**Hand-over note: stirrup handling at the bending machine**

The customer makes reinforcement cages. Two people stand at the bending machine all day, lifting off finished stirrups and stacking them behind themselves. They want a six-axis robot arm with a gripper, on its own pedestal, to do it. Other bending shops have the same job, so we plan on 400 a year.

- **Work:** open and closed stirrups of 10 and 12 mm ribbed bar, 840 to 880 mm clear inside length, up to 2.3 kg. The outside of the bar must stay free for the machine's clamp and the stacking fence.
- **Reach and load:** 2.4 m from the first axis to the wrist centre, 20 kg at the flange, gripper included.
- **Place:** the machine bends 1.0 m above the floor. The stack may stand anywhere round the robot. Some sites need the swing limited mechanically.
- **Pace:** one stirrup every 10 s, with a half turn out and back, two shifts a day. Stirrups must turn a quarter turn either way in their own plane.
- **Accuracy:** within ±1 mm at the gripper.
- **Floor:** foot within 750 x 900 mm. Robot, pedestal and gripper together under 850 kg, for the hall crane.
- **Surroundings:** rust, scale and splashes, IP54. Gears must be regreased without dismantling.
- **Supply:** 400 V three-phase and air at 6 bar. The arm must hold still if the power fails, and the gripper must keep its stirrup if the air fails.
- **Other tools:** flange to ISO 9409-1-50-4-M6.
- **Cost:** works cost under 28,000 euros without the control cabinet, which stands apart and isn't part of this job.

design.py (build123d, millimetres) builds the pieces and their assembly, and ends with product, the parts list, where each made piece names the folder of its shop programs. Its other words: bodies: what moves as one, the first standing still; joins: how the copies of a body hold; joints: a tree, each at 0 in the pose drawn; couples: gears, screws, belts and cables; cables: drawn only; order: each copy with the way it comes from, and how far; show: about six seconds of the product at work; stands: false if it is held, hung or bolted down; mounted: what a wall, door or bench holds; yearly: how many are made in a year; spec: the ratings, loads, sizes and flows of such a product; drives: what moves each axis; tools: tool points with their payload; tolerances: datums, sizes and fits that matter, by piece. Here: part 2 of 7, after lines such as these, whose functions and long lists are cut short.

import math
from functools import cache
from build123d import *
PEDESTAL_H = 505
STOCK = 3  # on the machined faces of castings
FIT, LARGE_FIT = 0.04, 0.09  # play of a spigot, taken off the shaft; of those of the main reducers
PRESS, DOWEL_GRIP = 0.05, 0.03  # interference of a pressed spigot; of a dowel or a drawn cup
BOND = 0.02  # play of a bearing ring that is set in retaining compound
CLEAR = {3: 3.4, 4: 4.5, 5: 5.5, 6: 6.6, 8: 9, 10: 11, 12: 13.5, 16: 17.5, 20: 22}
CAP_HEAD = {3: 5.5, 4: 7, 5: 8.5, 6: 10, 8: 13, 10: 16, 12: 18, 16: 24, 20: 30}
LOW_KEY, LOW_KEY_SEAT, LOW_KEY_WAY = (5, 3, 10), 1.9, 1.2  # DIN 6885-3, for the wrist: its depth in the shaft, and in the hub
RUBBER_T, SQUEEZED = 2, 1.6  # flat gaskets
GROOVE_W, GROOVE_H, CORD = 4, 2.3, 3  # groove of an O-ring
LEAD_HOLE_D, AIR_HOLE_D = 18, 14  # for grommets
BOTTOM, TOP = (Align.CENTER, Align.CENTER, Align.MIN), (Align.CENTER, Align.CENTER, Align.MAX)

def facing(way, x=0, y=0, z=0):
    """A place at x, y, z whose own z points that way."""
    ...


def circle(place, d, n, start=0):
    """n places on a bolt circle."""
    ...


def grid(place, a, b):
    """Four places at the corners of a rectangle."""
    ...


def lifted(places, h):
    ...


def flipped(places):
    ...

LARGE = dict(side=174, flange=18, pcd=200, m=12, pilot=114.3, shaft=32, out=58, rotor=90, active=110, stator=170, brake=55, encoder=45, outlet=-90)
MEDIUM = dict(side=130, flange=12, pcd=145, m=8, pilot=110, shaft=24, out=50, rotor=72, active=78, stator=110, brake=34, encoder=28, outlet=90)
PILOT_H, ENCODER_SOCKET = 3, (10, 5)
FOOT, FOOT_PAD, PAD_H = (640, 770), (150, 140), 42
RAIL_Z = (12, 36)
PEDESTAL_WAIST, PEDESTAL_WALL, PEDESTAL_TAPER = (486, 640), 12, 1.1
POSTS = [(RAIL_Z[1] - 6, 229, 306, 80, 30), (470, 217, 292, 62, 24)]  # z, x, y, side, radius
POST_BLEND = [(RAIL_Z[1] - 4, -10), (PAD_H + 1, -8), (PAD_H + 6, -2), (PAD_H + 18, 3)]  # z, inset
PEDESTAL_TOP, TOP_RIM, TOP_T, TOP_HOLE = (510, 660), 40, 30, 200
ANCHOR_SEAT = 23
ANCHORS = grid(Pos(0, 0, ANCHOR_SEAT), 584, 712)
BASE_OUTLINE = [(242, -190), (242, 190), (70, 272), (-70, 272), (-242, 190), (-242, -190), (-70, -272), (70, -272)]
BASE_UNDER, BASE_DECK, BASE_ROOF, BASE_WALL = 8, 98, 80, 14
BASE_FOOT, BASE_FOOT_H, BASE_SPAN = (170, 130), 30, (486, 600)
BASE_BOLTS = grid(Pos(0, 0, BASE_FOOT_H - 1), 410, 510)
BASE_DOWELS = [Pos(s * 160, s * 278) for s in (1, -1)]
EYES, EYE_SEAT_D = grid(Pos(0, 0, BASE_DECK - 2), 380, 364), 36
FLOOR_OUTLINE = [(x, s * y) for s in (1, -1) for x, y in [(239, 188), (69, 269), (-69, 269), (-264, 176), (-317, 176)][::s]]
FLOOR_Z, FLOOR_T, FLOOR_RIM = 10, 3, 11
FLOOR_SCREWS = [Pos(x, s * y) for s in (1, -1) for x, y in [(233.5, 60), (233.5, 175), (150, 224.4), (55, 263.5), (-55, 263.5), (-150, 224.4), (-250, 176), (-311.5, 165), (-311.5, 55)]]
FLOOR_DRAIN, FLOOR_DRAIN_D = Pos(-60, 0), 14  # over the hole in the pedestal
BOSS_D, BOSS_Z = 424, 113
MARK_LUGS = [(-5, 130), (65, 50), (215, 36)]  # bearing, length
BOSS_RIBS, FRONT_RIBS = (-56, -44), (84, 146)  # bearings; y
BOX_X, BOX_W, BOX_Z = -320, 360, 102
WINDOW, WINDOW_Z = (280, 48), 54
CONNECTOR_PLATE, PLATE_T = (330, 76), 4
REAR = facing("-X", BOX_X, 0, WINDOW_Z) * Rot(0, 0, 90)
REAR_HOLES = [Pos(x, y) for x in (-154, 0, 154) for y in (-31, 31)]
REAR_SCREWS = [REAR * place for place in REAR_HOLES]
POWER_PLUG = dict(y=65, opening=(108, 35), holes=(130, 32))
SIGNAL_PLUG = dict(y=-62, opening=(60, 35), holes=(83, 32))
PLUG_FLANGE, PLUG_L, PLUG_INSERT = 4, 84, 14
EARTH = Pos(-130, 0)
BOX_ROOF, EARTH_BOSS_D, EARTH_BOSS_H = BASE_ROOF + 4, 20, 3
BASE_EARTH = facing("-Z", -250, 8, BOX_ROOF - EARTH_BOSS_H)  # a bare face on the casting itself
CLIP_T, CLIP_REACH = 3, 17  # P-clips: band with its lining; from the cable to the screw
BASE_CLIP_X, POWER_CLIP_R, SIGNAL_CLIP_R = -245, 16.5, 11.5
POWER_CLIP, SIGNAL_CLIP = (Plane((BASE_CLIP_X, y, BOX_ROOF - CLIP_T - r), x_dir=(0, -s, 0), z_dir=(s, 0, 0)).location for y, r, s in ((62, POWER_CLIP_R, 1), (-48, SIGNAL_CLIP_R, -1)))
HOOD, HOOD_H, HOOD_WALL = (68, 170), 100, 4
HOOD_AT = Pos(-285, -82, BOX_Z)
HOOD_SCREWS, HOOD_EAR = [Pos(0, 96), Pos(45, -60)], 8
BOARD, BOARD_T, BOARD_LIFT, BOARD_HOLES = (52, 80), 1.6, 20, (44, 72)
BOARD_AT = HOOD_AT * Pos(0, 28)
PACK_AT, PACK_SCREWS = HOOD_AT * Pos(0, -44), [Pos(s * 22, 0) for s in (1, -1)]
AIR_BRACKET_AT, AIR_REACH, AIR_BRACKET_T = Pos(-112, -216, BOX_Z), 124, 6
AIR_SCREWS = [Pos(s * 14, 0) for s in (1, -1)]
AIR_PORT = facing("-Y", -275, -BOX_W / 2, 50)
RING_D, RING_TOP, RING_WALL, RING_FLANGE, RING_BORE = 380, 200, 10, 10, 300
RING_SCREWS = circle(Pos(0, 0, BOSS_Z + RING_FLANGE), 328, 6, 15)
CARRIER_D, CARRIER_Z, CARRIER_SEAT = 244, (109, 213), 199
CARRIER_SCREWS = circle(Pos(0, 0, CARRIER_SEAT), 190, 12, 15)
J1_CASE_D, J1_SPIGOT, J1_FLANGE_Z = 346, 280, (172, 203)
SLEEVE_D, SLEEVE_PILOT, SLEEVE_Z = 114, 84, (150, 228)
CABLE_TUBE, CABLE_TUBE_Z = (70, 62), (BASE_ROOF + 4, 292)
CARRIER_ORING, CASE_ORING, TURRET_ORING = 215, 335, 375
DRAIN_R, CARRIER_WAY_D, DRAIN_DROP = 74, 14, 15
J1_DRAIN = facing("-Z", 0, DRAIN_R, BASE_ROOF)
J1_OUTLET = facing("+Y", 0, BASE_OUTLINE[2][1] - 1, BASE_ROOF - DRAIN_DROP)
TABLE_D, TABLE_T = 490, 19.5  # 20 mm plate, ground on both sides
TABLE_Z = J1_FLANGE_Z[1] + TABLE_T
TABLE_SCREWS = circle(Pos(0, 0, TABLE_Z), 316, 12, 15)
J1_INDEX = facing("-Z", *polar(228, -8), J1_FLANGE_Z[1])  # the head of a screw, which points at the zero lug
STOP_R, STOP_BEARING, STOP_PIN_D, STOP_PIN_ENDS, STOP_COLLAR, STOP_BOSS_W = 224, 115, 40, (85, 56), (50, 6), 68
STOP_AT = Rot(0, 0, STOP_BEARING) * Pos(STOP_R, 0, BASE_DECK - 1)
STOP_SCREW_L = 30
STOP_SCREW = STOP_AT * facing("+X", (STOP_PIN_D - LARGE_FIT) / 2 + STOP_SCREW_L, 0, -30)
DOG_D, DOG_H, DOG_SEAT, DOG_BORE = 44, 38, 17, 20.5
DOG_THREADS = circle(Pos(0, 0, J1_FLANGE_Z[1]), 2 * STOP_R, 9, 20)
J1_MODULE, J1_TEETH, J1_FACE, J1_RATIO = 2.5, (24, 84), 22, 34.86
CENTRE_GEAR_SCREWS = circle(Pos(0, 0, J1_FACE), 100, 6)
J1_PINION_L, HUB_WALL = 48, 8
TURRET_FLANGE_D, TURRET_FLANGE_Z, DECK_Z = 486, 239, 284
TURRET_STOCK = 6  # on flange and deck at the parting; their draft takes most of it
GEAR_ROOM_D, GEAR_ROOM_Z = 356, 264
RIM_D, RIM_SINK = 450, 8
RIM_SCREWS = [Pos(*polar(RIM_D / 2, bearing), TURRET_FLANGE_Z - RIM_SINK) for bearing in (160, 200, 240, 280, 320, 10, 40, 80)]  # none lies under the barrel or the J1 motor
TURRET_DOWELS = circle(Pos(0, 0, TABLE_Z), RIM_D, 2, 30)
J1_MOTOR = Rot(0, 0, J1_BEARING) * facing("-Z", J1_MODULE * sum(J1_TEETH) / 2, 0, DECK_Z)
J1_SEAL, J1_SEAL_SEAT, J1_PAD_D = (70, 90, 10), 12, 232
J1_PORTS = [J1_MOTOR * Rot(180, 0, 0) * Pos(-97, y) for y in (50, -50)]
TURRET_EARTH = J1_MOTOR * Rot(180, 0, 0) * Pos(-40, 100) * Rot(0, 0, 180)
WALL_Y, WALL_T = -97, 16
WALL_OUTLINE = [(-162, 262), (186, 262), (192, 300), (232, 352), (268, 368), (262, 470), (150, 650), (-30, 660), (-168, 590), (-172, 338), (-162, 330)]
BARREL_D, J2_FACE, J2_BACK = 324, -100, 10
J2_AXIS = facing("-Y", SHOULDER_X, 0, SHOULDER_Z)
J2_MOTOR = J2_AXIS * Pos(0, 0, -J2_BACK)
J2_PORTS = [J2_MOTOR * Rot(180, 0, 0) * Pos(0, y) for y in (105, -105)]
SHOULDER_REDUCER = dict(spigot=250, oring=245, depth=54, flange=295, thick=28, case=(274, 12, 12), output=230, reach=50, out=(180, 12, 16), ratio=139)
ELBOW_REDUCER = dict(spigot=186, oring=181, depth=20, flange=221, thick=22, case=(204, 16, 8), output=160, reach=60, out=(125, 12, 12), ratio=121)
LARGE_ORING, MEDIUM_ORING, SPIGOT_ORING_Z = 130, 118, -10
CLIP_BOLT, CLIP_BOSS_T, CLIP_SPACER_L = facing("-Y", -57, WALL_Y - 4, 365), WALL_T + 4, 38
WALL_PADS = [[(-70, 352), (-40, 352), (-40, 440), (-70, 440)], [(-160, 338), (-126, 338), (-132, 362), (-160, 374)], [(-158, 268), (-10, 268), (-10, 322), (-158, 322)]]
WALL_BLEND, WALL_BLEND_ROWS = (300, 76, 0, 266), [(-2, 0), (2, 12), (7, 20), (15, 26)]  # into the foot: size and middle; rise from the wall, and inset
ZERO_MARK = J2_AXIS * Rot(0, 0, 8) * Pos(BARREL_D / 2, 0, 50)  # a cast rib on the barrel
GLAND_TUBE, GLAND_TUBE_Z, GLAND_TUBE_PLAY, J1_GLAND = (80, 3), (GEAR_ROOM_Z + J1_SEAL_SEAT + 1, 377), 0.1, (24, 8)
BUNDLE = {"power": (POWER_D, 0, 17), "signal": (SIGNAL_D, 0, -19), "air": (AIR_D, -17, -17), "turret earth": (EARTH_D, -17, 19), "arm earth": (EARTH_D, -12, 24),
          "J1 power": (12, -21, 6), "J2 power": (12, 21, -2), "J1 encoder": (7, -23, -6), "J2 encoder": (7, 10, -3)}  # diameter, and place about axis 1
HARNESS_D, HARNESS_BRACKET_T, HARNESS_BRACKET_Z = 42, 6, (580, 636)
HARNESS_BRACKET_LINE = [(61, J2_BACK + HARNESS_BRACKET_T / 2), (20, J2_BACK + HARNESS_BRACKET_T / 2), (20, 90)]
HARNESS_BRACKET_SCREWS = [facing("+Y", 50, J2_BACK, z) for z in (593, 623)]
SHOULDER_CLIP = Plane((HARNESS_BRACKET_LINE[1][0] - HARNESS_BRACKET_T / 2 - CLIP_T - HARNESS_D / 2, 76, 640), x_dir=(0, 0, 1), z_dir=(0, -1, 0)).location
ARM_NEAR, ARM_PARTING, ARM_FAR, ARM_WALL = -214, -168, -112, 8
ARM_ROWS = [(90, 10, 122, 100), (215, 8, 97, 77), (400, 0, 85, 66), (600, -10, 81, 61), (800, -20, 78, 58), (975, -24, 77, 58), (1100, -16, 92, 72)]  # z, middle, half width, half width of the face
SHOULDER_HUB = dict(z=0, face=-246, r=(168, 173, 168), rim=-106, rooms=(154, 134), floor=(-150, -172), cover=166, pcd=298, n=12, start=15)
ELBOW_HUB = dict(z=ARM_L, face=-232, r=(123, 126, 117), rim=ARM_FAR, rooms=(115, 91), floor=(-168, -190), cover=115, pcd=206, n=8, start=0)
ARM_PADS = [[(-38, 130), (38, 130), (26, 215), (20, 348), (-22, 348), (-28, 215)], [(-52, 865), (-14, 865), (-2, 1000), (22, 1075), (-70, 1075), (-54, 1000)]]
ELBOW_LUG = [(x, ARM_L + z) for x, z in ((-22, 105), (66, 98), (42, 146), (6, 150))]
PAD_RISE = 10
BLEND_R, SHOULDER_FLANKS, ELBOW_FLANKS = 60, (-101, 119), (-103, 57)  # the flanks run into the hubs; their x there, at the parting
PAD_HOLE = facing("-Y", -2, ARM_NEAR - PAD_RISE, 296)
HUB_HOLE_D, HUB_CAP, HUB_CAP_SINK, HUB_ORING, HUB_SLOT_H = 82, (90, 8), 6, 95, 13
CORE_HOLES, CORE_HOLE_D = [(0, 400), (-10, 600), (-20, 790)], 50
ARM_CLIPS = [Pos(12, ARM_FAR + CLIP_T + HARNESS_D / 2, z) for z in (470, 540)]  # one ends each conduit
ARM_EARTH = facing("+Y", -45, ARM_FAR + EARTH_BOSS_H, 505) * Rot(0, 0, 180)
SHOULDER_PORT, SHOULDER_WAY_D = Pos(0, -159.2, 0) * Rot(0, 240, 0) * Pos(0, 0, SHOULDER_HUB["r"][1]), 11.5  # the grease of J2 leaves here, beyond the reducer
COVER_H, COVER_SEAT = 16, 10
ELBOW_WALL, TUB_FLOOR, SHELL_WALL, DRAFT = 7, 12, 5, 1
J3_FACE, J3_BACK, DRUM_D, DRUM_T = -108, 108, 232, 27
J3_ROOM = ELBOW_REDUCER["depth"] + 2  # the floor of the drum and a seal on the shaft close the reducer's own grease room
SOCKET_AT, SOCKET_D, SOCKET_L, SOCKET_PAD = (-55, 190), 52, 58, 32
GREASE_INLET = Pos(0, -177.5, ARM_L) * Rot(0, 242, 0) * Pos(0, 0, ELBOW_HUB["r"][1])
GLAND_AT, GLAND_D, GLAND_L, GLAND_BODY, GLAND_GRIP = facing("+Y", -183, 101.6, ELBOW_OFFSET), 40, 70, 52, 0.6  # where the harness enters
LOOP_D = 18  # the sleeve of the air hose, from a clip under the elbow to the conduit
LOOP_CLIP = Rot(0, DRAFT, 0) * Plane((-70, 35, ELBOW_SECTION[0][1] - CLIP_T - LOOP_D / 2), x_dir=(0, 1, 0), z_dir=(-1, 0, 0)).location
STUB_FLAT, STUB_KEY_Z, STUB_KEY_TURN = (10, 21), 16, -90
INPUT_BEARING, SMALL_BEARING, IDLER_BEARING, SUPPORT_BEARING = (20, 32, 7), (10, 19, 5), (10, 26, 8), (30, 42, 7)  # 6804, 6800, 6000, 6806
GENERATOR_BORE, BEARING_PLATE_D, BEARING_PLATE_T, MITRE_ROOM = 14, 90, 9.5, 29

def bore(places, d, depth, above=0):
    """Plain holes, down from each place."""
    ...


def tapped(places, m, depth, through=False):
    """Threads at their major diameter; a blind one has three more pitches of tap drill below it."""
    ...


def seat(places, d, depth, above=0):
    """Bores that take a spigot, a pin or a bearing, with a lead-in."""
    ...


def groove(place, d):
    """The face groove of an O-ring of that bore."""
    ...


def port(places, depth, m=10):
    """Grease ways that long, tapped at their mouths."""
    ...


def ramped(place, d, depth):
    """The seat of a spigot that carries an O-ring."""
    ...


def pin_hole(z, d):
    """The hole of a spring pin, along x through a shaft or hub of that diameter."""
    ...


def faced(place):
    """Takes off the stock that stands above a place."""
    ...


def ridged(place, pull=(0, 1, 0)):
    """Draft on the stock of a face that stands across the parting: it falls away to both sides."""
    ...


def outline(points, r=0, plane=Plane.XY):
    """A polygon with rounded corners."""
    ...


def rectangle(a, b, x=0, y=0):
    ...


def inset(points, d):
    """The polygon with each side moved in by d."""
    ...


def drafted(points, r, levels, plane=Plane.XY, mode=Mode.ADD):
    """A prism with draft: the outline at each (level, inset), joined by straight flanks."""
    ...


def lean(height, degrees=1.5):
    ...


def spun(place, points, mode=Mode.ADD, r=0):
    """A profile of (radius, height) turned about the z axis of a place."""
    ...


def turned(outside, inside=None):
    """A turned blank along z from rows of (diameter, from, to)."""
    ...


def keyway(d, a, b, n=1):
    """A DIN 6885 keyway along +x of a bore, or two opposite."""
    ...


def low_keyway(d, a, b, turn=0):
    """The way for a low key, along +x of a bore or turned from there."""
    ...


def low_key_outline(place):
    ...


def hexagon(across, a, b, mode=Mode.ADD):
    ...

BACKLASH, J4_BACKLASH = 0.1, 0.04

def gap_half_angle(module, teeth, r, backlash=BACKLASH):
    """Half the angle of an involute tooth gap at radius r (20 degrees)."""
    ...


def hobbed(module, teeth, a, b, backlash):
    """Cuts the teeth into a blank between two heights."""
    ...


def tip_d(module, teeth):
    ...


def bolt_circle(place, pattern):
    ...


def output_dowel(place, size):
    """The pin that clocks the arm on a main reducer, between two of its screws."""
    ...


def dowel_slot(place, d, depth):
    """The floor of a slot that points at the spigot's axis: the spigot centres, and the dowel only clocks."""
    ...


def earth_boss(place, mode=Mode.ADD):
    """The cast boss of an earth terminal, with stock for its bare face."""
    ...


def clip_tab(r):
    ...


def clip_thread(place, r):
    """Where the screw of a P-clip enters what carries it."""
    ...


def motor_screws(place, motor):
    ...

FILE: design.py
def make_encoder(motor):
    back = -motor["stator"] - motor["brake"]
    with BuildPart() as part:
        with Locations((-0.08 * motor["side"], 0, back)):
            Cylinder(0.3 * motor["side"], motor["encoder"], align=TOP)
        fillet(part.edges().sort_by(Axis.Z)[0], motor["encoder"] / 5)
        with Locations(Pos(-0.08 * motor["side"], 0, back - motor["encoder"] / 2) * Rot(0, 0, motor["outlet"]) * facing("+X")):
            Cylinder(ENCODER_SOCKET[0] / 2, 0.3 * motor["side"] + ENCODER_SOCKET[1], align=BOTTOM)  # keyed socket
        bore([Pos(0, 0, back)], motor["shaft"] + 0.4, 9)
    return part.part


def make_low_key():
    with BuildPart() as part:
        extrude(low_key_outline(Location()), LOW_KEY[1])
    return part.part


def make_mitre_gear(module, teeth, face, bore, hub, back, pin=None, screw=None):
    """A straight mitre gear: the apex of its cones at the origin, a gap on +x. It is pinned, or keyed with an M5 set screw."""
    cone, virtual = module * teeth / math.sqrt(2), teeth * math.sqrt(2)
    near = 1 - face / cone
    on_cone = lambda h, f: (f * (cone + h) / math.sqrt(2), f * (cone - h) / math.sqrt(2))
    flank = [(r * math.cos(a) - cone, r * math.sin(a)) for h in (-1.25, -0.5, 0.25, 1.2) for r in [cone + h * module] for a in [gap_half_angle(module, virtual, r) + 0.02 / r]]
    gap = flank + [(h, -w) for h, w in flank[::-1]]
    with BuildPart() as part:
        toe, heel = on_cone(-1.8 * module, near), on_cone(-1.8 * module, 1)
        spun(Location(), [(bore / 2, toe[1]), toe, on_cone(module, near), on_cone(module, 1), heel, (hub / 2, heel[1]), (hub / 2, back), (bore / 2, back)])
        cutter = Solid.make_loft([Wire.make_polygon([(on_cone(h, f)[0], w * f, on_cone(h, f)[1]) for h, w in gap]) for f in (near - 0.04, 1.04)], True)
        with PolarLocations(0, teeth):
            add(cutter, mode=Mode.SUBTRACT)
        if pin:
            pin_hole(pin, hub)
        else:
            low_keyway(bore, 0, back, STUB_KEY_TURN)
            tapped([facing("+X", hub / 2, 0, screw)], 5, hub / 2, through=True)
    return part.part


# Cycloidal reducers of axes 2 and 3: z = 0 is the face of the case that seats, the output lies toward +z
def make_cycloid_case(size):
    with BuildPart() as part:
        turned([(size["spigot"] - LARGE_FIT, -size["depth"], 0), (size["flange"], 0, size["thick"]), (size["spigot"] - 2, size["thick"], size["reach"] - 8)], [(size["output"] + 0.1, -size["depth"], 0), (size["output"] - 19.9, 0, 12), (size["output"] + 0.1, 12, size["reach"] - 8)])
        spun(Pos(0, 0, SPIGOT_ORING_Z), rectangle(2 * GROOVE_H, GROOVE_W, size["spigot"] / 2), Mode.SUBTRACT)
        bore(bolt_circle(Pos(0, 0, size["thick"]), size["case"]), CLEAR[size["case"][2]], size["thick"])
    return part.part


def make_cycloid_output(size):
    with BuildPart() as part:
        turned([(size["output"] - FIT, 1 - size["depth"], -0.1), (size["output"] - 20, -0.1, 12.1), (size["output"] - LARGE_FIT, 12.1, size["reach"])], [(50.1, 1 - size["depth"], 3.9), (60.1, 3.9, 14.1), (50.1, 14.1, size["reach"])])
        bore(bolt_circle(Pos(0, 0, size["reach"]), size["out"]), size["out"][2], 2.2 * size["out"][2])
        seat([output_dowel(Pos(0, 0, size["reach"]), size)], 8 - DOWEL_GRIP, 12)
    return part.part


# Strain wave units of axes 5 and 6, laid out likewise
def make_wave_case(size):
    with BuildPart() as part:
        turned(size["rows"], [(size["output"] + 0.1, size["rows"][0][1], size["rows"][-1][2])])
        screws = bolt_circle(Pos(0, 0, size["seat"]), size["case"])
        bore(screws, CLEAR[size["case"][2]], size["seat"])
        bore(screws, CAP_HEAD[size["case"][2]] + 0.5, 0, size["case"][2])
    return part.part


def make_flexspline(size):
    cup, pilot = size["hub"][1] + 2, size["reach"] - SMALL_BEARING[2]
    with BuildPart() as part:
        turned([(size["output"] - FIT, 2.1, size["reach"])], [(size["generator"] + 0.2, 2.1, cup), (16, cup, pilot - 1), (SMALL_BEARING[1] + BOND, pilot - 1, size["reach"])])
        bore(bolt_circle(Pos(0, 0, size["reach"]), size["out"]), size["out"][2], 13)
    return part.part


def make_wave_generator(size):
    a, b = size["hub"]
    with BuildPart() as part:
        turned([(26, a, b - 9), (size["generator"], b - 9, b)], [(GENERATOR_BORE, a, b)])
        low_keyway(GENERATOR_BORE, a, b)
    return part.part


# ================================================================ pedestal and base
@cache
def pedestal_body():
    with BuildPart() as part:
        drafted(rectangle(FOOT[0] - 20, FOOT[1] - 20), 20, [(RAIL_Z[0], 0), (RAIL_Z[1] - 3, 0.6), (RAIL_Z[1], 3.5)])
        for place in grid(Location(), FOOT[0] - FOOT_PAD[0], FOOT[1] - FOOT_PAD[1]):
            drafted(rectangle(*FOOT_PAD, place.position.X, place.position.Y), 22, [(-STOCK, 0.5), (RAIL_Z[0], 0), (PAD_H - 3, 0.8), (PAD_H, 3.5)])
        flare = [(RAIL_Z[1] - 2, -11), (RAIL_Z[1] + 3, -4), (RAIL_Z[1] + 14, 0), (POSTS[1][0], lean(POSTS[1][0], PEDESTAL_TAPER))]
        drafted(rectangle(*PEDESTAL_WAIST), 20, flare)
        for i, j in ((1, 1), (-1, 1), (-1, -1), (1, -1)):
            loft([outline(rectangle(side, side, i * x, j * y), r, Plane.XY.offset(z)) for z, x, y, side, r in POSTS], ruled=True)
            _, x, y, side, r = POSTS[0]
            loft([outline(inset(rectangle(side, side, i * x, j * y), d), r - d, Plane.XY.offset(z)) for z, d in POST_BLEND], ruled=True)
        rim = PEDESTAL_H - TOP_RIM
        drafted(rectangle(*PEDESTAL_TOP), 32, [(rim, 2), (rim + 2, 0), (PEDESTAL_H - 3, 1), (PEDESTAL_H + STOCK, 6)])
        with Locations(*ANCHORS):
            Cone(CAP_HEAD[20] / 2 + 1.5, CAP_HEAD[20] / 2 + 2.5, PAD_H, align=BOTTOM, mode=Mode.SUBTRACT)
    return part.part


@cache
def pedestal_core():
    roof = PEDESTAL_H - TOP_T
    with BuildPart() as part:
        wall = PEDESTAL_WALL + lean(roof, PEDESTAL_TAPER)
        drafted(rectangle(*PEDESTAL_WAIST), 16, [(-40, PEDESTAL_WALL + 2), (RAIL_Z[0], PEDESTAL_WALL), (roof - 12, wall), (roof - 3, wall + 4), (roof, wall + 12)])
        with Locations((0, 0, roof)):
            Cone(TOP_HOLE / 2 + 2, TOP_HOLE / 2, 70, align=BOTTOM)
    return part.part


def make_pedestal():
    with BuildPart() as part:
        add(pedestal_body())
        add(pedestal_core(), mode=Mode.SUBTRACT)
        faced(Pos(0, 0, PEDESTAL_H))
        faced(facing("-Z"))
        bore(ANCHORS, CLEAR[20] + 2, ANCHOR_SEAT)
        tapped(lifted(BASE_BOLTS, PEDESTAL_H - BASE_FOOT_H + 1), 20, TOP_RIM, through=True)
        seat(lifted(BASE_DOWELS, PEDESTAL_H), 12 - DOWEL_GRIP, 16)
    return part.part


@cache
def base_body():
    with BuildPart() as part:
        drafted(BASE_OUTLINE, 10, [(BASE_UNDER, 0), (BASE_DECK - 3, lean(BASE_DECK)), (BASE_DECK, lean(BASE_DECK) + 3)])
        for place in grid(Location(), BASE_SPAN[0] - BASE_FOOT[0] + 4, BASE_SPAN[1] - BASE_FOOT[1]):
            drafted(rectangle(*BASE_FOOT, place.position.X, place.position.Y), 30, [(-STOCK, 0.4), (BASE_UNDER, 0), (BASE_FOOT_H - 1, 0.6), (BASE_FOOT_H + 1, 2.5)])
        loft([outline(rectangle(100 - d, BOX_W - 2 * d, BOX_X + 50 - d / 2), 6, Plane.XY.offset(z)) for z, d in ((BASE_UNDER, -0.8), (BOX_Z + STOCK, 1))])
        drafted(rectangle(56, 30, AIR_BRACKET_AT.position.X, AIR_BRACKET_AT.position.Y), 8, [(BASE_DECK - 5, 0), (BOX_Z + STOCK, 0.5)])
        spun(Location(), [(0, BASE_DECK - 5), (BOSS_D / 2 + 1, BASE_DECK - 5), (BOSS_D / 2, BOSS_Z + STOCK), (0, BOSS_Z + STOCK)])
        for bearing, length in MARK_LUGS:
            drafted(rectangle(22, length * 0.7, BOSS_D / 2 + 3), 4, [(BASE_DECK - 5, 0), (BOSS_Z + 22, 1.2)], Plane(Rot(0, 0, bearing)))
        for bearing in BOSS_RIBS:
            drafted(rectangle(16, 12, BOSS_D / 2), 4, [(BASE_DECK - 5, 0), (BOSS_Z, 0.6)], Plane(Rot(0, 0, bearing)))
        for y in FRONT_RIBS:
            drafted(rectangle(16, 26, BASE_OUTLINE[0][0] - 1, y), 5, [(BASE_UNDER, 0), (BASE_DECK - 6, lean(BASE_DECK))])
    return part.part


@cache
def base_core():
    with BuildPart() as part:
        drafted(BASE_OUTLINE, 10, [(-35, BASE_WALL + 2), (BASE_UNDER, BASE_WALL), (BASE_ROOF - 6, BASE_WALL + 2), (BASE_ROOF, BASE_WALL + 8)])
        drafted(rectangle(110, BOX_W - 2 * BASE_WALL - 20, BOX_X + BASE_WALL + 55), 8, [(-35, 2), (BASE_UNDER, 0), (BOX_ROOF, 2)])
        extrude(outline(rectangle(*WINDOW), 10, Plane(REAR).offset(5)), -BASE_WALL - 15)
        with Locations((0, 0, BASE_ROOF - 1)):
            Cone(CABLE_TUBE[0] / 2 - STOCK, CABLE_TUBE[0] / 2 - STOCK - 2, 70, align=BOTTOM)
        for place in EYES:
            spun(place, [(0, 0), (24, 0), (15, -38), (0, -38)], Mode.SUBTRACT)
        drafted(rectangle(2 * STOP_BOSS_W, STOP_BOSS_W, STOP_BOSS_W / 2), 30, [(2 - STOP_PIN_ENDS[0], 1.5), (0, -1.5)], Plane(STOP_AT), Mode.SUBTRACT)
        earth_boss(BASE_EARTH, Mode.SUBTRACT)
    return part.part


def air_pad():
    return outline(rectangle(60, 34), 6, Plane(AIR_BRACKET_AT))


def floor_outline(inward, plane=Plane.XY):
    return outline(inset(FLOOR_OUTLINE, inward), max(11 - inward, 3), plane)


def floor_screws(z):
    return [Pos(0, 0, z) * place * Rot(180, 0, 0) for place in FLOOR_SCREWS]


BASE_CLIP_THREADS = [clip_thread(POWER_CLIP, POWER_CLIP_R), clip_thread(SIGNAL_CLIP, SIGNAL_CLIP_R)]
STOP_THREAD = STOP_SCREW * Pos(0, 0, 1)


def make_base():
    with BuildPart() as part:
        add(base_body())
        add(base_core(), mode=Mode.SUBTRACT)
        faced(facing("-Z"))
        bore([Pos(0, 0, BOSS_Z)], RING_D + 14, 0, STOCK)
        seat([Pos(0, 0, BOSS_Z)], CARRIER_D, BOSS_Z - CARRIER_Z[0])
        seat([Pos(0, 0, CARRIER_Z[0])], CABLE_TUBE[0], CARRIER_Z[0] - BASE_ROOF + 2)
        groove(Pos(0, 0, CARRIER_Z[0]), CARRIER_ORING)
        with Locations((BOX_X + 50, 0, BOX_Z)):
            Box(104, BOX_W + 4, STOCK, align=BOTTOM, mode=Mode.SUBTRACT)
        extrude(air_pad(), STOCK, mode=Mode.SUBTRACT)
        bore(BASE_BOLTS, 42, 0, 3)
        bore(BASE_BOLTS, CLEAR[20], BASE_FOOT_H)
        tapped(lifted(CARRIER_SCREWS, CARRIER_Z[0] - CARRIER_SEAT), 12, CARRIER_Z[0] - BASE_ROOF + 1, through=True)
        tapped(lifted(RING_SCREWS, -RING_FLANGE), 6, 13)
        tapped([HOOD_AT * p for p in HOOD_SCREWS], 6, BOX_Z - BASE_ROOF, through=True)
        tapped([AIR_BRACKET_AT * p for p in AIR_SCREWS], 6, 12)
        tapped([PACK_AT * p for p in PACK_SCREWS], 4, 10)
        tapped(grid(BOARD_AT, *BOARD_HOLES), 3, 8)
        bore([BOARD_AT], LEAD_HOLE_D, BOX_Z - BASE_ROOF)
        tapped(REAR_SCREWS, 6, 12)
        bore([AIR_PORT], AIR_HOLE_D, 30, 2)
        extrude(floor_outline(-0.5, Plane.XY.offset(FLOOR_Z)), -FLOOR_Z, mode=Mode.SUBTRACT)
        tapped(floor_screws(FLOOR_Z), 5, 10)
        seat(flipped(BASE_DOWELS), 12, 14)
        bore(EYES, EYE_SEAT_D, 0, 3)
        tapped(EYES, 16, 24)
        bore([STOP_AT], STOP_COLLAR[0] + 2, 0, BOSS_Z + STOCK - BASE_DECK + 1)
        seat([STOP_AT], STOP_PIN_D, STOP_PIN_ENDS[0])
        tapped([STOP_THREAD], 10, STOP_SCREW_L + 3, through=True)
        tapped([J1_DRAIN], 10, CARRIER_Z[0] - BASE_ROOF, through=True)
        tapped([J1_OUTLET], 16, BASE_WALL + 2, through=True)
        tapped(BASE_CLIP_THREADS, 8, 11)
        bore([BASE_EARTH], EARTH_BOSS_D + 4, 0, STOCK)
        tapped([BASE_EARTH], 6, 11)
    return part.part


def make_floor_plate():
    with BuildPart() as part:
        extrude(floor_outline(0), FLOOR_T)
        bore(lifted(FLOOR_SCREWS, FLOOR_T), CLEAR[5], FLOOR_T)
        bore(lifted([FLOOR_DRAIN], FLOOR_T), FLOOR_DRAIN_D, FLOOR_T)
    return part.part


def make_floor_gasket():
    with BuildPart() as part:
        extrude(floor_outline(0), RUBBER_T)
        extrude(floor_outline(FLOOR_RIM + 3), RUBBER_T, mode=Mode.SUBTRACT)
        bore(lifted(FLOOR_SCREWS, RUBBER_T), CLEAR[5], RUBBER_T)
    return part.part


def plug_screws(plug, z=0):
    return grid(Pos(plug["y"], 0, z), *plug["holes"])


def make_connector_plate():
    with BuildPart() as part:
        extrude(outline(rectangle(*CONNECTOR_PLATE), 6), PLATE_T)
        bore(lifted([*REAR_HOLES, EARTH], PLATE_T), CLEAR[6], PLATE_T)
        for plug in (POWER_PLUG, SIGNAL_PLUG):
            extrude(outline(rectangle(*plug["opening"], plug["y"]), 2), PLATE_T, mode=Mode.SUBTRACT)
            tapped(plug_screws(plug, PLATE_T), 4, PLATE_T, through=True)
    return part.part


def make_plate_gasket():
    with BuildPart() as part:
        extrude(outline(rectangle(*CONNECTOR_PLATE), 6), RUBBER_T)
        extrude(outline(rectangle(*WINDOW), 10), RUBBER_T, mode=Mode.SUBTRACT)
        bore(lifted(REAR_HOLES, RUBBER_T), CLEAR[6], RUBBER_T)
    return part.part


def make_connector(plug):
    """A bulkhead housing on its gasket, with the cable's hood latched on."""
    (long, wide), span = plug["opening"], plug["holes"][0]
    with BuildPart() as part:
        extrude(outline(rectangle(span + 10, 43), 4), PLUG_FLANGE)
        extrude(outline(rectangle(long - 2, wide - 2), 2), -PLUG_INSERT)
        drafted(rectangle(long + 12, 43), 6, [(PLUG_FLANGE, 0.5), (28, 0.5), (PLUG_L - 24, 1), (PLUG_L - 18, 4)])
        turned([(34, PLUG_L - 20, PLUG_L)])
        bore(grid(Pos(0, 0, PLUG_FLANGE), *plug["holes"]), CLEAR[4], PLUG_FLANGE)
    return part.part


def make_lock_nut(thread, across, height):
    with BuildPart() as part:
        hexagon(across, 0, height)
        bore([Pos(0, 0, height)], thread, height)
    return part.part


def make_earth_terminal():
    with BuildPart() as part:
        with BuildSketch():
            SlotCenterPoint((-8, 0), (0, 0), 12)
            Circle(3.2, mode=Mode.SUBTRACT)
        extrude(amount=1)
        with Locations(facing("-X", -14, 0, 3)):
            Cylinder(2.8, 8, align=BOTTOM)
    return part.part


@cache
def hood_body():
    with BuildPart() as part:
        drafted(rectangle(*HOOD), 14, [(-STOCK, 0), (HOOD_H - 12, lean(HOOD_H)), (HOOD_H - 4, lean(HOOD_H) + 3), (HOOD_H, lean(HOOD_H) + 10)])
        for place in HOOD_SCREWS:
            x, y = place.position.X, place.position.Y
            ear = rectangle(30, 20, x - 5, y) if x else rectangle(20, 30, x, y - 5)
            drafted(ear, 8, [(-STOCK, 0), (HOOD_EAR, 0.4)])
    return part.part


@cache
def hood_core():
    with BuildPart() as part:
        roof, wall = HOOD_H - HOOD_WALL - 1, HOOD_WALL + lean(HOOD_H)
        drafted(rectangle(*HOOD), 10, [(-28, HOOD_WALL + 1), (-STOCK, HOOD_WALL), (roof - 9, wall), (roof - 3, wall + 2.5), (roof, wall + 8)])
    return part.part


def make_battery_hood():
    with BuildPart() as part:
        add(hood_body())
        add(hood_core(), mode=Mode.SUBTRACT)
        faced(facing("-Z"))
        bore(lifted(HOOD_SCREWS, HOOD_EAR), CLEAR[6], HOOD_EAR)
    return part.part


def make_backup_board():
    with BuildPart() as part:
        extrude(outline(rectangle(*BOARD), 3), BOARD_T)
        bore(grid(Pos(0, 0, BOARD_T), *BOARD_HOLES), 3.2, BOARD_T)
    return part.part


def make_battery_pack():
    with BuildPart() as part:
        extrude(outline(rectangle(33, 60), 6), 58)
        extrude(outline(rectangle(54, 14), 5), 3)
        bore(lifted(PACK_SCREWS, 3), CLEAR[4], 3)
    return part.part


def make_air_bracket():
    with BuildPart() as part:
        extrude(outline(rectangle(50, AIR_REACH + 36, 0, -AIR_REACH / 2 - 6), 8), AIR_BRACKET_T)
        bore(lifted(AIR_SCREWS, AIR_BRACKET_T), CLEAR[6], AIR_BRACKET_T)
        bore([Pos(0, -AIR_REACH, AIR_BRACKET_T)], 20.5, AIR_BRACKET_T)
    return part.part


def make_air_valve():
    with BuildPart() as part:
        turned([(20, -16, 0), (30, 0, 12), (22, 12, 46)])
        drafted(rectangle(40, 40), 11, [(46, 5), (52, 0), (100, 0), (108, 6)])
        with Locations(facing("+Y", 0, 18, 92)):
            Cylinder(15, 34, align=BOTTOM)
    return part.part


def make_hose_coupling():
    with BuildPart() as part:
        turned([(20, -62, -50), (27, -50, -14), (31, -14, 0)], [(8, -62, -16), (20, -16, 0)])
    return part.part


def make_drain_elbow():
    with BuildPart() as part:
        turned([(10, -8, 0), (17, 0, DRAIN_DROP + 9)])
        with Locations(facing("-Y", z=DRAIN_DROP)):
            Cylinder(8, 24, align=BOTTOM)
        bore([Pos(0, 0, DRAIN_DROP + 3)], 7, DRAIN_DROP + 11)
        bore([facing("-Y", 0, -24, DRAIN_DROP)], 7, 24)
    return part.part


def make_drain_outlet():
    """A bulkhead fitting for the tube, shut by its own plug."""
    with BuildPart() as part:
        turned([(16, -20, 0), (22, 0, 10)], [(8, -20, 2), (0, 2, 10)])
        hexagon(6, 5, 10, Mode.SUBTRACT)
    return part.part


# ================================================================ axis 1
STOP_PIN = [(STOP_PIN_D - LARGE_FIT, -STOP_PIN_ENDS[0], 0), (STOP_COLLAR[0], 0, STOP_COLLAR[1]), (STOP_PIN_D - LARGE_FIT, STOP_COLLAR[1], STOP_COLLAR[1] + STOP_PIN_ENDS[1])], None
DOG = [(DOG_D, 0, DOG_H)], [(DOG_BORE, 0, DOG_SEAT), (CAP_HEAD[20] + 1, DOG_SEAT, DOG_H)]


def make_stop_pin():
    with BuildPart() as part:
        turned(*STOP_PIN)
    return part.part


def make_stop_dog():
    with BuildPart() as part:
        turned(*DOG)
    return part.part


@cache
def ring_body():
    low, top = BOSS_Z - STOCK, RING_TOP + STOCK
    with BuildPart() as part:
        outer, inner = RING_D / 2, RING_D / 2 - RING_WALL
        spun(Location(), [(RING_BORE / 2, low), (outer, low), (outer + lean(10, 1), BOSS_Z + RING_FLANGE - 3), (outer - lean(80, 1), top), (inner + 0.5, top), (inner - 1, BOSS_Z + RING_FLANGE + 4), (inner - 5, BOSS_Z + RING_FLANGE), (RING_BORE / 2, BOSS_Z + RING_FLANGE), (RING_BORE / 2 - 0.3, BOSS_Z + RING_FLANGE - 3)])
    return part.part


def make_j1_ring():
    with BuildPart() as part:
        add(ring_body())
        faced(Pos(0, 0, RING_TOP))
        faced(facing("-Z", z=BOSS_Z))
        bore(RING_SCREWS, CLEAR[6], RING_FLANGE)
    return part.part


def make_j1_carrier():
    with BuildPart() as part:
        turned([(CARRIER_D - LARGE_FIT, CARRIER_Z[0], 150), (CARRIER_D - 20, 150, 170), (CARRIER_D - FIT, 170, CARRIER_Z[1])], [(76, CARRIER_Z[0], SLEEVE_Z[0] - 0.1), (SLEEVE_D + 10.1, SLEEVE_Z[0] - 0.1, SLEEVE_Z[0] + 12.1), (SLEEVE_D + 0.1, SLEEVE_Z[0] + 12.1, CARRIER_Z[1])])
        bore(CARRIER_SCREWS, CLEAR[12], CARRIER_SEAT - CARRIER_Z[0])
        bore(CARRIER_SCREWS, 20, 0, CARRIER_Z[1] - CARRIER_SEAT)
        bore(circle(Pos(0, 0, CARRIER_Z[1]), 2 * DRAIN_R, 3, 90), CARRIER_WAY_D, CARRIER_Z[1] - CARRIER_Z[0])  # the bores of the cranks, which pass the grease
    return part.part


def make_j1_case():
    low, top = BOSS_Z + 6, CARRIER_Z[1]
    with BuildPart() as part:
        turned([(J1_SPIGOT + 4, low, J1_FLANGE_Z[0]), (J1_CASE_D, *J1_FLANGE_Z), (J1_SPIGOT - LARGE_FIT, J1_FLANGE_Z[1], top)], [(CARRIER_D + 0.1, low, 150.1), (CARRIER_D - 19.9, 150.1, 169.9), (CARRIER_D + 0.1, 169.9, top)])
        bore(lifted(TABLE_SCREWS, -TABLE_T), 12, 26)
    return part.part


def make_j1_input():
    with BuildPart() as part:
        turned([(SLEEVE_D + 10, SLEEVE_Z[0], SLEEVE_Z[0] + 12), (SLEEVE_D, SLEEVE_Z[0] + 12, SLEEVE_Z[1]), (SLEEVE_PILOT - FIT, SLEEVE_Z[1], SLEEVE_Z[1] + 6)], [(76, SLEEVE_Z[0], SLEEVE_Z[1] + 6)])
        bore(lifted(CENTRE_GEAR_SCREWS, SLEEVE_Z[1] - J1_FACE), 6, 16)
    return part.part


def make_tube(d, wall, length):
    with BuildPart() as part:
        Cylinder(d / 2, length, align=BOTTOM)
        Cylinder(d / 2 - wall, length, align=BOTTOM, mode=Mode.SUBTRACT)
    return part.part


TUBE_ROWS = [(CABLE_TUBE[0] + PRESS, CABLE_TUBE_Z[0], CARRIER_Z[0]), (CABLE_TUBE[0] + 4, CARRIER_Z[0], CARRIER_Z[0] + 4), (CABLE_TUBE[0], CARRIER_Z[0] + 4, CABLE_TUBE_Z[1])]


def make_cable_tube():
    with BuildPart() as part:
        turned(TUBE_ROWS)
        bore([Pos(0, 0, CABLE_TUBE_Z[1])], CABLE_TUBE[1], CABLE_TUBE_Z[1] - CABLE_TUBE_Z[0])
    return part.part

def make_turntable():
    with BuildPart() as part:
        with Locations((0, 0, TABLE_Z)):
            Cylinder(TABLE_D / 2, TABLE_T, align=TOP)
        seat([facing("-Z", z=TABLE_Z - TABLE_T)], J1_SPIGOT, TABLE_T)
        groove(facing("-Z", z=TABLE_Z - TABLE_T), CASE_ORING)
        bore(TABLE_SCREWS, CLEAR[12], TABLE_T)
        tapped(lifted(RIM_SCREWS, TABLE_Z - TURRET_FLANGE_Z + RIM_SINK), 12, TABLE_T, through=True)
        seat(TURRET_DOWELS, 10 - DOWEL_GRIP, TABLE_T)
        tapped([J1_INDEX], 12, TABLE_T, through=True)
        tapped(flipped(DOG_THREADS), 20, TABLE_T, through=True)
    return part.part


CENTRE_GEAR = [(tip_d(J1_MODULE, J1_TEETH[1]), 0, J1_FACE)], [(SLEEVE_PILOT, 0, J1_FACE)]
J1_PINION = [(LARGE["shaft"] + 2 * HUB_WALL, 0, J1_PINION_L - J1_FACE - 2), (tip_d(J1_MODULE, J1_TEETH[0]), J1_PINION_L - J1_FACE - 2, J1_PINION_L)], [(LARGE["shaft"], 0, J1_PINION_L)]


def hub_screw(blank, z):
    """The place of the M6 set screw on the +y side of a hub."""
    return facing("+Y", 0, next(d for d, a, b in blank[0] if a < z < b) / 2, z)


def make_gear(blank, module, teeth, keyed=None, screw=None, backlash=BACKLASH):
    """A spur gear from its turned blank: teeth on the largest diameter, a keyway, a set screw."""
    with BuildPart() as part:
        turned(*blank)
        hobbed(module, teeth, *max(blank[0])[1:], backlash)
        if keyed:
            keyway(*keyed)
        if screw:
            tapped([hub_screw(blank, screw)], 6, HUB_WALL + 1, through=True)
    return part.part


def make_centre_gear():
    with BuildPart() as part:
        add(make_gear(CENTRE_GEAR, J1_MODULE, J1_TEETH[1]))
        bore(CENTRE_GEAR_SCREWS, CLEAR[6], J1_FACE)
    return part.part


def make_j1_pinion():
    return make_gear(J1_PINION, J1_MODULE, J1_TEETH[0], J1_PINION[1][0], 11)


# ================================================================ turret and axis 2
ACROSS = Plane.XZ  # sketches in x and z; levels run toward -y


def motor_pad_outline():
    corners = [(J1_MOTOR * Pos(x, y)).position for x, y in rectangle(LARGE["side"] + 8, LARGE["side"] + 8)]
    far = sorted(corners, key=lambda p: -p.Y)[:2]
    return [(far[1].X, far[1].Y), (far[0].X, far[0].Y), (62, 88), (65, -10), (60, -55), (-150, -55), (far[1].X - 4, -10)]


@cache
def turret_body():
    with BuildPart() as part:
        low, flange = TABLE_Z - TURRET_STOCK - 1, TURRET_FLANGE_D / 2
        with BuildSketch(Plane.XZ):
            with BuildLine():
                Polyline((178, 272), (0, 289), (0, low), (flange, low), (flange, TURRET_FLANGE_Z - 4), (flange - 3, TURRET_FLANGE_Z - 1), (212, TURRET_FLANGE_Z + 3))
                RadiusArc((212, TURRET_FLANGE_Z + 3), (192, 260), 22)
                RadiusArc((192, 260), (178, 272), -15)
            make_face()
        revolve()
        extrude(outline(motor_pad_outline(), 22, Plane.XY.offset(TURRET_FLANGE_Z - 4)), DECK_Z + TURRET_STOCK - TURRET_FLANGE_Z + 5)
        ridged(facing("-Z", z=TABLE_Z - TURRET_STOCK))
        ridged(Pos(0, 0, DECK_Z + TURRET_STOCK))
        drafted(WALL_OUTLINE, 12, [(0, -2.5), (-WALL_Y - 7, 0), (-WALL_Y - 2, 2.5), (-WALL_Y, 7)], ACROSS)
        barrel = BARREL_D / 2
        spun(J2_AXIS, [(0, -J2_BACK - STOCK), (barrel - 36, -J2_BACK - STOCK), (barrel - 4, -4), (barrel + 2, 0), (barrel, STOCK - J2_FACE), (0, STOCK - J2_FACE)])
        spun(CLIP_BOLT, [(0, -8), (15, -8), (13, 0), (0, 0)])
        drafted(rectangle(*WALL_BLEND), 6, [(rise - WALL_Y, d) for rise, d in WALL_BLEND_ROWS], ACROSS)
        for pad in WALL_PADS:
            drafted(pad, 8, [(-WALL_Y - 4, -1), (-WALL_Y + 2, 2.5)], ACROSS)
        drafted(rectangle(8, 4.5), 0.5, [(-50, -0.6), (48, 1.3)], Plane(ZERO_MARK * Pos(-0.5, 0)))
    return part.part


@cache
def turret_pocket():  # open to the far side
    with BuildPart() as part:
        pocket = [(-142, DECK_Z + TURRET_STOCK), (146, DECK_Z + TURRET_STOCK), (208, 374), (246, 386), (244, 470), (150, 630), (-28, 645), (-154, 581)]
        drafted(pocket, 10, [(-30, 0), (-WALL_Y - WALL_T - 5, 0), (-WALL_Y - WALL_T, 5)], ACROSS)
        bore([J2_AXIS * Pos(0, 0, 120)], BARREL_D + 4, 200, 0)
    return part.part


@cache
def turret_gear_room():
    with BuildPart() as part:
        room = GEAR_ROOM_D / 2
        spun(Location(), [(0, TABLE_Z - 35), (room, TABLE_Z - 35), (room, GEAR_ROOM_Z - 10), (room - 8, GEAR_ROOM_Z - 2), (room - 20, GEAR_ROOM_Z), (0, GEAR_ROOM_Z)])
        for place in motor_screws(J1_MOTOR, LARGE)[1:3]:  # bosses keep these threads out of the grease
            spun(place, [(0, 0), (17, 0), (13, 32), (0, 32)], Mode.SUBTRACT)
    return part.part


@cache
def turret_barrel_room():
    with BuildPart() as part:
        r, floor = SHOULDER_REDUCER["spigot"] / 2 - STOCK, -J2_FACE - SHOULDER_REDUCER["depth"] - 2 + STOCK
        spun(J2_AXIS, [(0, 14), (70, 14), (74, 18), (76, floor), (r - 2, floor), (r, STOCK - J2_FACE + 1), (0, STOCK - J2_FACE + 1)])
    return part.part


def make_turret():
    with BuildPart() as part:
        add(turret_body())
        add([turret_pocket(), turret_gear_room(), turret_barrel_room()], mode=Mode.SUBTRACT)
        faced(facing("-Z", z=TABLE_Z))
        groove(facing("-Z", z=TABLE_Z), TURRET_ORING)
        bore(RIM_SCREWS, 20, 0, RIM_SINK + 4)
        bore(RIM_SCREWS, CLEAR[12], TURRET_FLANGE_Z - RIM_SINK - TABLE_Z)
        seat([p * Rot(180, 0, 0) for p in TURRET_DOWELS], 10, TURRET_FLANGE_Z - TABLE_Z + 4)
        deck = J1_MOTOR * Rot(180, 0, 0)
        bore([deck], J1_PAD_D, 0, TURRET_STOCK + 1)
        seat([deck], LARGE["pilot"], DECK_Z - GEAR_ROOM_Z + 12)
        groove(deck, LARGE_ORING)
        tapped(motor_screws(deck, LARGE), 12, 18)
        tapped([TURRET_EARTH], 6, 11)
        tapped(J1_PORTS, 10, DECK_Z - GEAR_ROOM_Z, through=True)
        seat([facing("-Z", z=GEAR_ROOM_Z)], J1_SEAL[1], J1_SEAL_SEAT)
        bore([facing("-Z", z=GEAR_ROOM_Z)], GLAND_TUBE[0] + GLAND_TUBE_PLAY, DECK_Z + TURRET_STOCK + 1 - GEAR_ROOM_Z)
        front, back = J2_AXIS * Pos(0, 0, -J2_FACE), J2_MOTOR * Rot(180, 0, 0)
        bore([front], BARREL_D + 4, 0, STOCK)
        ramped(front, SHOULDER_REDUCER["spigot"], SHOULDER_REDUCER["depth"] + 2)
        tapped(bolt_circle(front, SHOULDER_REDUCER["case"]), 12, 26)
        bore([back], BARREL_D - 40, 0, STOCK)
        seat([back], LARGE["pilot"], J2_BACK + 16)
        groove(back, LARGE_ORING)
        tapped(motor_screws(back, LARGE), 12, 18)
        port(J2_PORTS, J2_BACK - J2_FACE - SHOULDER_REDUCER["depth"])
        bore([CLIP_BOLT], CLEAR[8], CLIP_BOSS_T)
        tapped(HARNESS_BRACKET_SCREWS, 6, 12)
    return part.part


def make_harness_clip(r):
    with BuildPart() as part:
        with BuildSketch():
            Circle(r + CLIP_T)
            with Locations((0, -r)):
                Rectangle(r + CLIP_REACH + 10, CLIP_T, align=Align.MAX)
            Circle(r, mode=Mode.SUBTRACT)
        extrude(amount=10, both=True)
        bore([clip_tab(r)], CLEAR[8], CLIP_T)
    return part.part


def make_gland_tube():
    return make_tube(*GLAND_TUBE, GLAND_TUBE_Z[1] - GLAND_TUBE_Z[0])


def make_j1_gland():
    deep, proud = J1_GLAND
    with BuildPart() as part:
        turned([(GLAND_TUBE[0] - 2 * GLAND_TUBE[1] + GLAND_GRIP, -deep, 0), (GLAND_TUBE[0], 0, proud)])
        for d, x, y in BUNDLE.values():
            bore([Pos(x, y, proud)], d, deep + proud)
    return part.part


SHOULDER_CLIP_THREAD = clip_thread(SHOULDER_CLIP, HARNESS_D / 2)
HARNESS_BRACKET_PLANE = Plane.XY.offset(HARNESS_BRACKET_Z[0])


def make_harness_bracket():
    with BuildPart() as part:
        extrude(folded(HARNESS_BRACKET_LINE, HARNESS_BRACKET_PLANE, HARNESS_BRACKET_T, HARNESS_BRACKET_T), HARNESS_BRACKET_Z[1] - HARNESS_BRACKET_Z[0], dir=(0, 0, 1))
        bore(lifted(HARNESS_BRACKET_SCREWS, HARNESS_BRACKET_T), CLEAR[6], HARNESS_BRACKET_T)
        tapped([SHOULDER_CLIP_THREAD], 8, HARNESS_BRACKET_T, through=True)
    return part.part


def make_j2_input():
    end = J2_FACE - J2_BACK + LARGE["out"]
    with BuildPart() as part:
        turned([(50, end - 34, 20)], [(LARGE["shaft"], end - 34, end), (CLEAR[8], end, 20)])
        keyway(LARGE["shaft"], end - 34, end)
    return part.part


# ================================================================ lower arm
def hub_place(hub, way, y):
    return facing(way, 0, y, hub["z"])


def hub_slot(hub, size):
    return dowel_slot(output_dowel(hub_place(hub, "+Y", hub["floor"][0]), size), 8, HUB_SLOT_H)


def cover_screws(hub, place):
    return circle(place, hub["pcd"], hub["n"], hub["start"])


def arm_section(z, middle, half, face, wall=0):
    points = [(-face, ARM_NEAR), (face, ARM_NEAR), (half + 0.5, ARM_PARTING), (half - 14, ARM_FAR), (14 - half, ARM_FAR), (-half - 0.5, ARM_PARTING)]
    return outline(inset([(middle + x, y) for x, y in points], wall), 14 - wall / 2, Plane.XY.offset(z))


def blend_section(hub, flank, y, back):
    """The corner between a flank and a hub at that y, filled with an arc; the flank stands back that far from where it is at the parting, the hub a third as far."""
    side, along = math.copysign(1, flank), -1 if hub["z"] else 1
    r, x = hub["r"][1] - back / 3 - 2, abs(flank) - back - 2
    centre = Vector(x + BLEND_R, math.sqrt((r + BLEND_R) ** 2 - (x + BLEND_R) ** 2))
    on_flank, on_hub = Vector(x, centre.Y), centre * (r / (r + BLEND_R))
    middle = centre + (on_flank + on_hub - centre * 2).normalized() * BLEND_R
    on_flank, middle, on_hub, *within = ((side * p.X, hub["z"] + along * p.Y) for p in (on_flank, middle, on_hub, on_hub * 0.9, Vector(x - 12, on_hub.Y), Vector(x - 4, centre.Y)))
    with BuildSketch(ACROSS.offset(-y)) as sketch:
        with BuildLine():
            ThreePointArc(on_flank, middle, on_hub)
            Polyline(on_hub, *within, on_flank)
        make_face()
    return sketch.sketch


@cache
def arm_body():
    with BuildPart() as part:
        loft([arm_section(*row) for row in ARM_ROWS])
        for hub, flanks in ((SHOULDER_HUB, SHOULDER_FLANKS), (ELBOW_HUB, ELBOW_FLANKS)):
            for flank in flanks:
                loft([blend_section(hub, flank, y, back) for y, back in ((ARM_FAR - 7, 14), (ARM_PARTING, 0), (ARM_NEAR + 7, 19))], ruled=True)
        for pad in ARM_PADS:
            drafted(pad, 6, [(-ARM_NEAR - 2, -7), (-ARM_NEAR + 3, -1.5), (-ARM_NEAR + PAD_RISE - 2, 0), (-ARM_NEAR + PAD_RISE, 2.5)], ACROSS)
        earth_boss(ARM_EARTH)
        drafted(ELBOW_LUG, 10, [(-ARM_PARTING - 20, 0.6), (-ARM_PARTING, 0), (-ARM_NEAR - 10, 1), (-ARM_NEAR - 7, 3.5)], ACROSS)
        for hub in (SHOULDER_HUB, ELBOW_HUB):
            far, wide, near = hub["r"]
            rim, face = -hub["rim"] - 1, STOCK - hub["face"]
            spun(hub_place(hub, "-Y", 0), [(0, rim), (far - 2, rim), (far, rim + 2), (wide, -ARM_PARTING), (wide - 1.5, -ARM_NEAR + 4), (near, -ARM_NEAR + 9), (near - lean(face + ARM_NEAR, 1.2), face), (0, face)])
        for hub, size in ((SHOULDER_HUB, SHOULDER_REDUCER), (ELBOW_HUB, ELBOW_REDUCER)):
            (case, screws), (inner, outer) = hub["rooms"], hub["floor"]
            spun(hub_place(hub, "-Y", 0), [(0, 90), (case + 0.4, 90), (case - 1.5, -inner - 9), (case - 6, -inner - 4), (0, -inner - 4)], Mode.SUBTRACT)
            spun(hub_place(hub, "-Y", 0), [(0, -outer + STOCK), (screws - 6, -outer + STOCK), (screws - 1.5, -outer + STOCK + 5), (screws + 1, 260), (0, 260)], Mode.SUBTRACT)
    return part.part


@cache
def arm_core():
    with BuildPart() as part:
        loft([arm_section(*row, ARM_WALL) for row in [(184, 9, 100, 80), *ARM_ROWS[2:-1], (1012, -23, 79, 60)]])
        for x, z in CORE_HOLES:
            spun(facing("+Y", x, ARM_FAR, z), [(0, -ARM_WALL - 3), (CORE_HOLE_D / 2, -ARM_WALL - 3), (CORE_HOLE_D / 2, 0), (CORE_HOLE_D / 2 - 2, 35), (0, 35)])
    return part.part


ARM_CLIP_THREADS = [clip_thread(place, HARNESS_D / 2) for place in ARM_CLIPS]


def make_lower_arm():
    with BuildPart() as part:
        add(arm_body())
        add(arm_core(), mode=Mode.SUBTRACT)
        for hub, size in ((SHOULDER_HUB, SHOULDER_REDUCER), (ELBOW_HUB, ELBOW_REDUCER)):
            inner, outer = hub["floor"]
            floor, face = hub_place(hub, "-Y", outer), hub_place(hub, "-Y", hub["face"])
            bore([face], 2 * hub["r"][1], 0, STOCK)
            seat([hub_place(hub, "+Y", inner + 4)], size["output"], 4)
            groove(hub_place(hub, "+Y", inner), HUB_ORING)
            bore([floor], size["out"][0] + CAP_HEAD[size["out"][2]] + 12, 0, STOCK)
            seat([floor], HUB_CAP[0], HUB_CAP_SINK)
            bore([floor], HUB_HOLE_D, inner - outer)
            extrude(hub_slot(hub, size), HUB_SLOT_H, mode=Mode.SUBTRACT)
            bore(bolt_circle(floor, size["out"]), CLEAR[size["out"][2]], inner - outer)
            tapped(cover_screws(hub, face), 8, 13)
        tapped([PAD_HOLE], 8, 10)
        tapped(ARM_CLIP_THREADS, 8, ARM_WALL + 1, through=True)
        port([GREASE_INLET], ELBOW_HUB["r"][1] - HUB_HOLE_D / 2 + 2)
        tapped([SHOULDER_PORT], 16, 17)
        bore([SHOULDER_PORT], SHOULDER_WAY_D, SHOULDER_HUB["r"][1] - HUB_HOLE_D / 2 + 2)
        bore([ARM_EARTH], EARTH_BOSS_D + 4, 0, STOCK)
        tapped([ARM_EARTH], 6, EARTH_BOSS_H + ARM_WALL + 1, through=True)
    return part.part


def cover_body(hub):
    r = hub["cover"]
    with BuildPart() as part:
        spun(Location(), [(r - 33, -STOCK), (r - 0.5, -STOCK), (r, 7), (r - 3, 10), (r - 31, COVER_H), (0, COVER_H), (0, 7), (r - 38, 7), (r - 34, 3)])
    return part.part


def make_joint_cover(hub):
    with BuildPart() as part:
        add(cover_body(hub))
        faced(facing("-Z"))
        bore(cover_screws(hub, Pos(0, 0, COVER_SEAT)), 16, 0, COVER_H)
        bore(cover_screws(hub, Pos(0, 0, COVER_SEAT)), CLEAR[8], COVER_SEAT)
    return part.part


def make_shoulder_cover():
    return make_joint_cover(SHOULDER_HUB)


def make_elbow_cover():
    return make_joint_cover(ELBOW_HUB)


# ================================================================ elbow and axis 3
def elbow_levels(xs, wall=0):
    """The elbow's section narrows both ways from the plane of axis 3."""
    return [(x, wall + lean(x, DRAFT)) for x in xs]


def along_arm(points, x, way="+X"):
    return [facing(way, x, y, z) for y, z in points]


J3_NEAR, J3_FAR = facing("-Y", y=J3_FACE), facing("+Y", y=J3_BACK)
J3_FLOOR = J3_NEAR * Pos(0, 0, -J3_ROOM)
SOCKET = facing("+X", SOCKET_PAD, *SOCKET_AT)
LOOP_CLIP_THREAD = clip_thread(LOOP_CLIP, LOOP_D / 2)


def elbow_bosses(mode):
    """The drum that holds the reducer and the pad of its motor."""
    drum, pad = DRUM_D / 2, MEDIUM["pcd"] / 2 + 12
    spun(J3_NEAR, [(0, STOCK + 2), (drum, STOCK + 2), (drum, -DRUM_T), (0, -DRUM_T)], mode)
    spun(J3_FAR, [(0, STOCK + 2), (pad, STOCK + 2), (pad, -24), (0, -24)], mode)
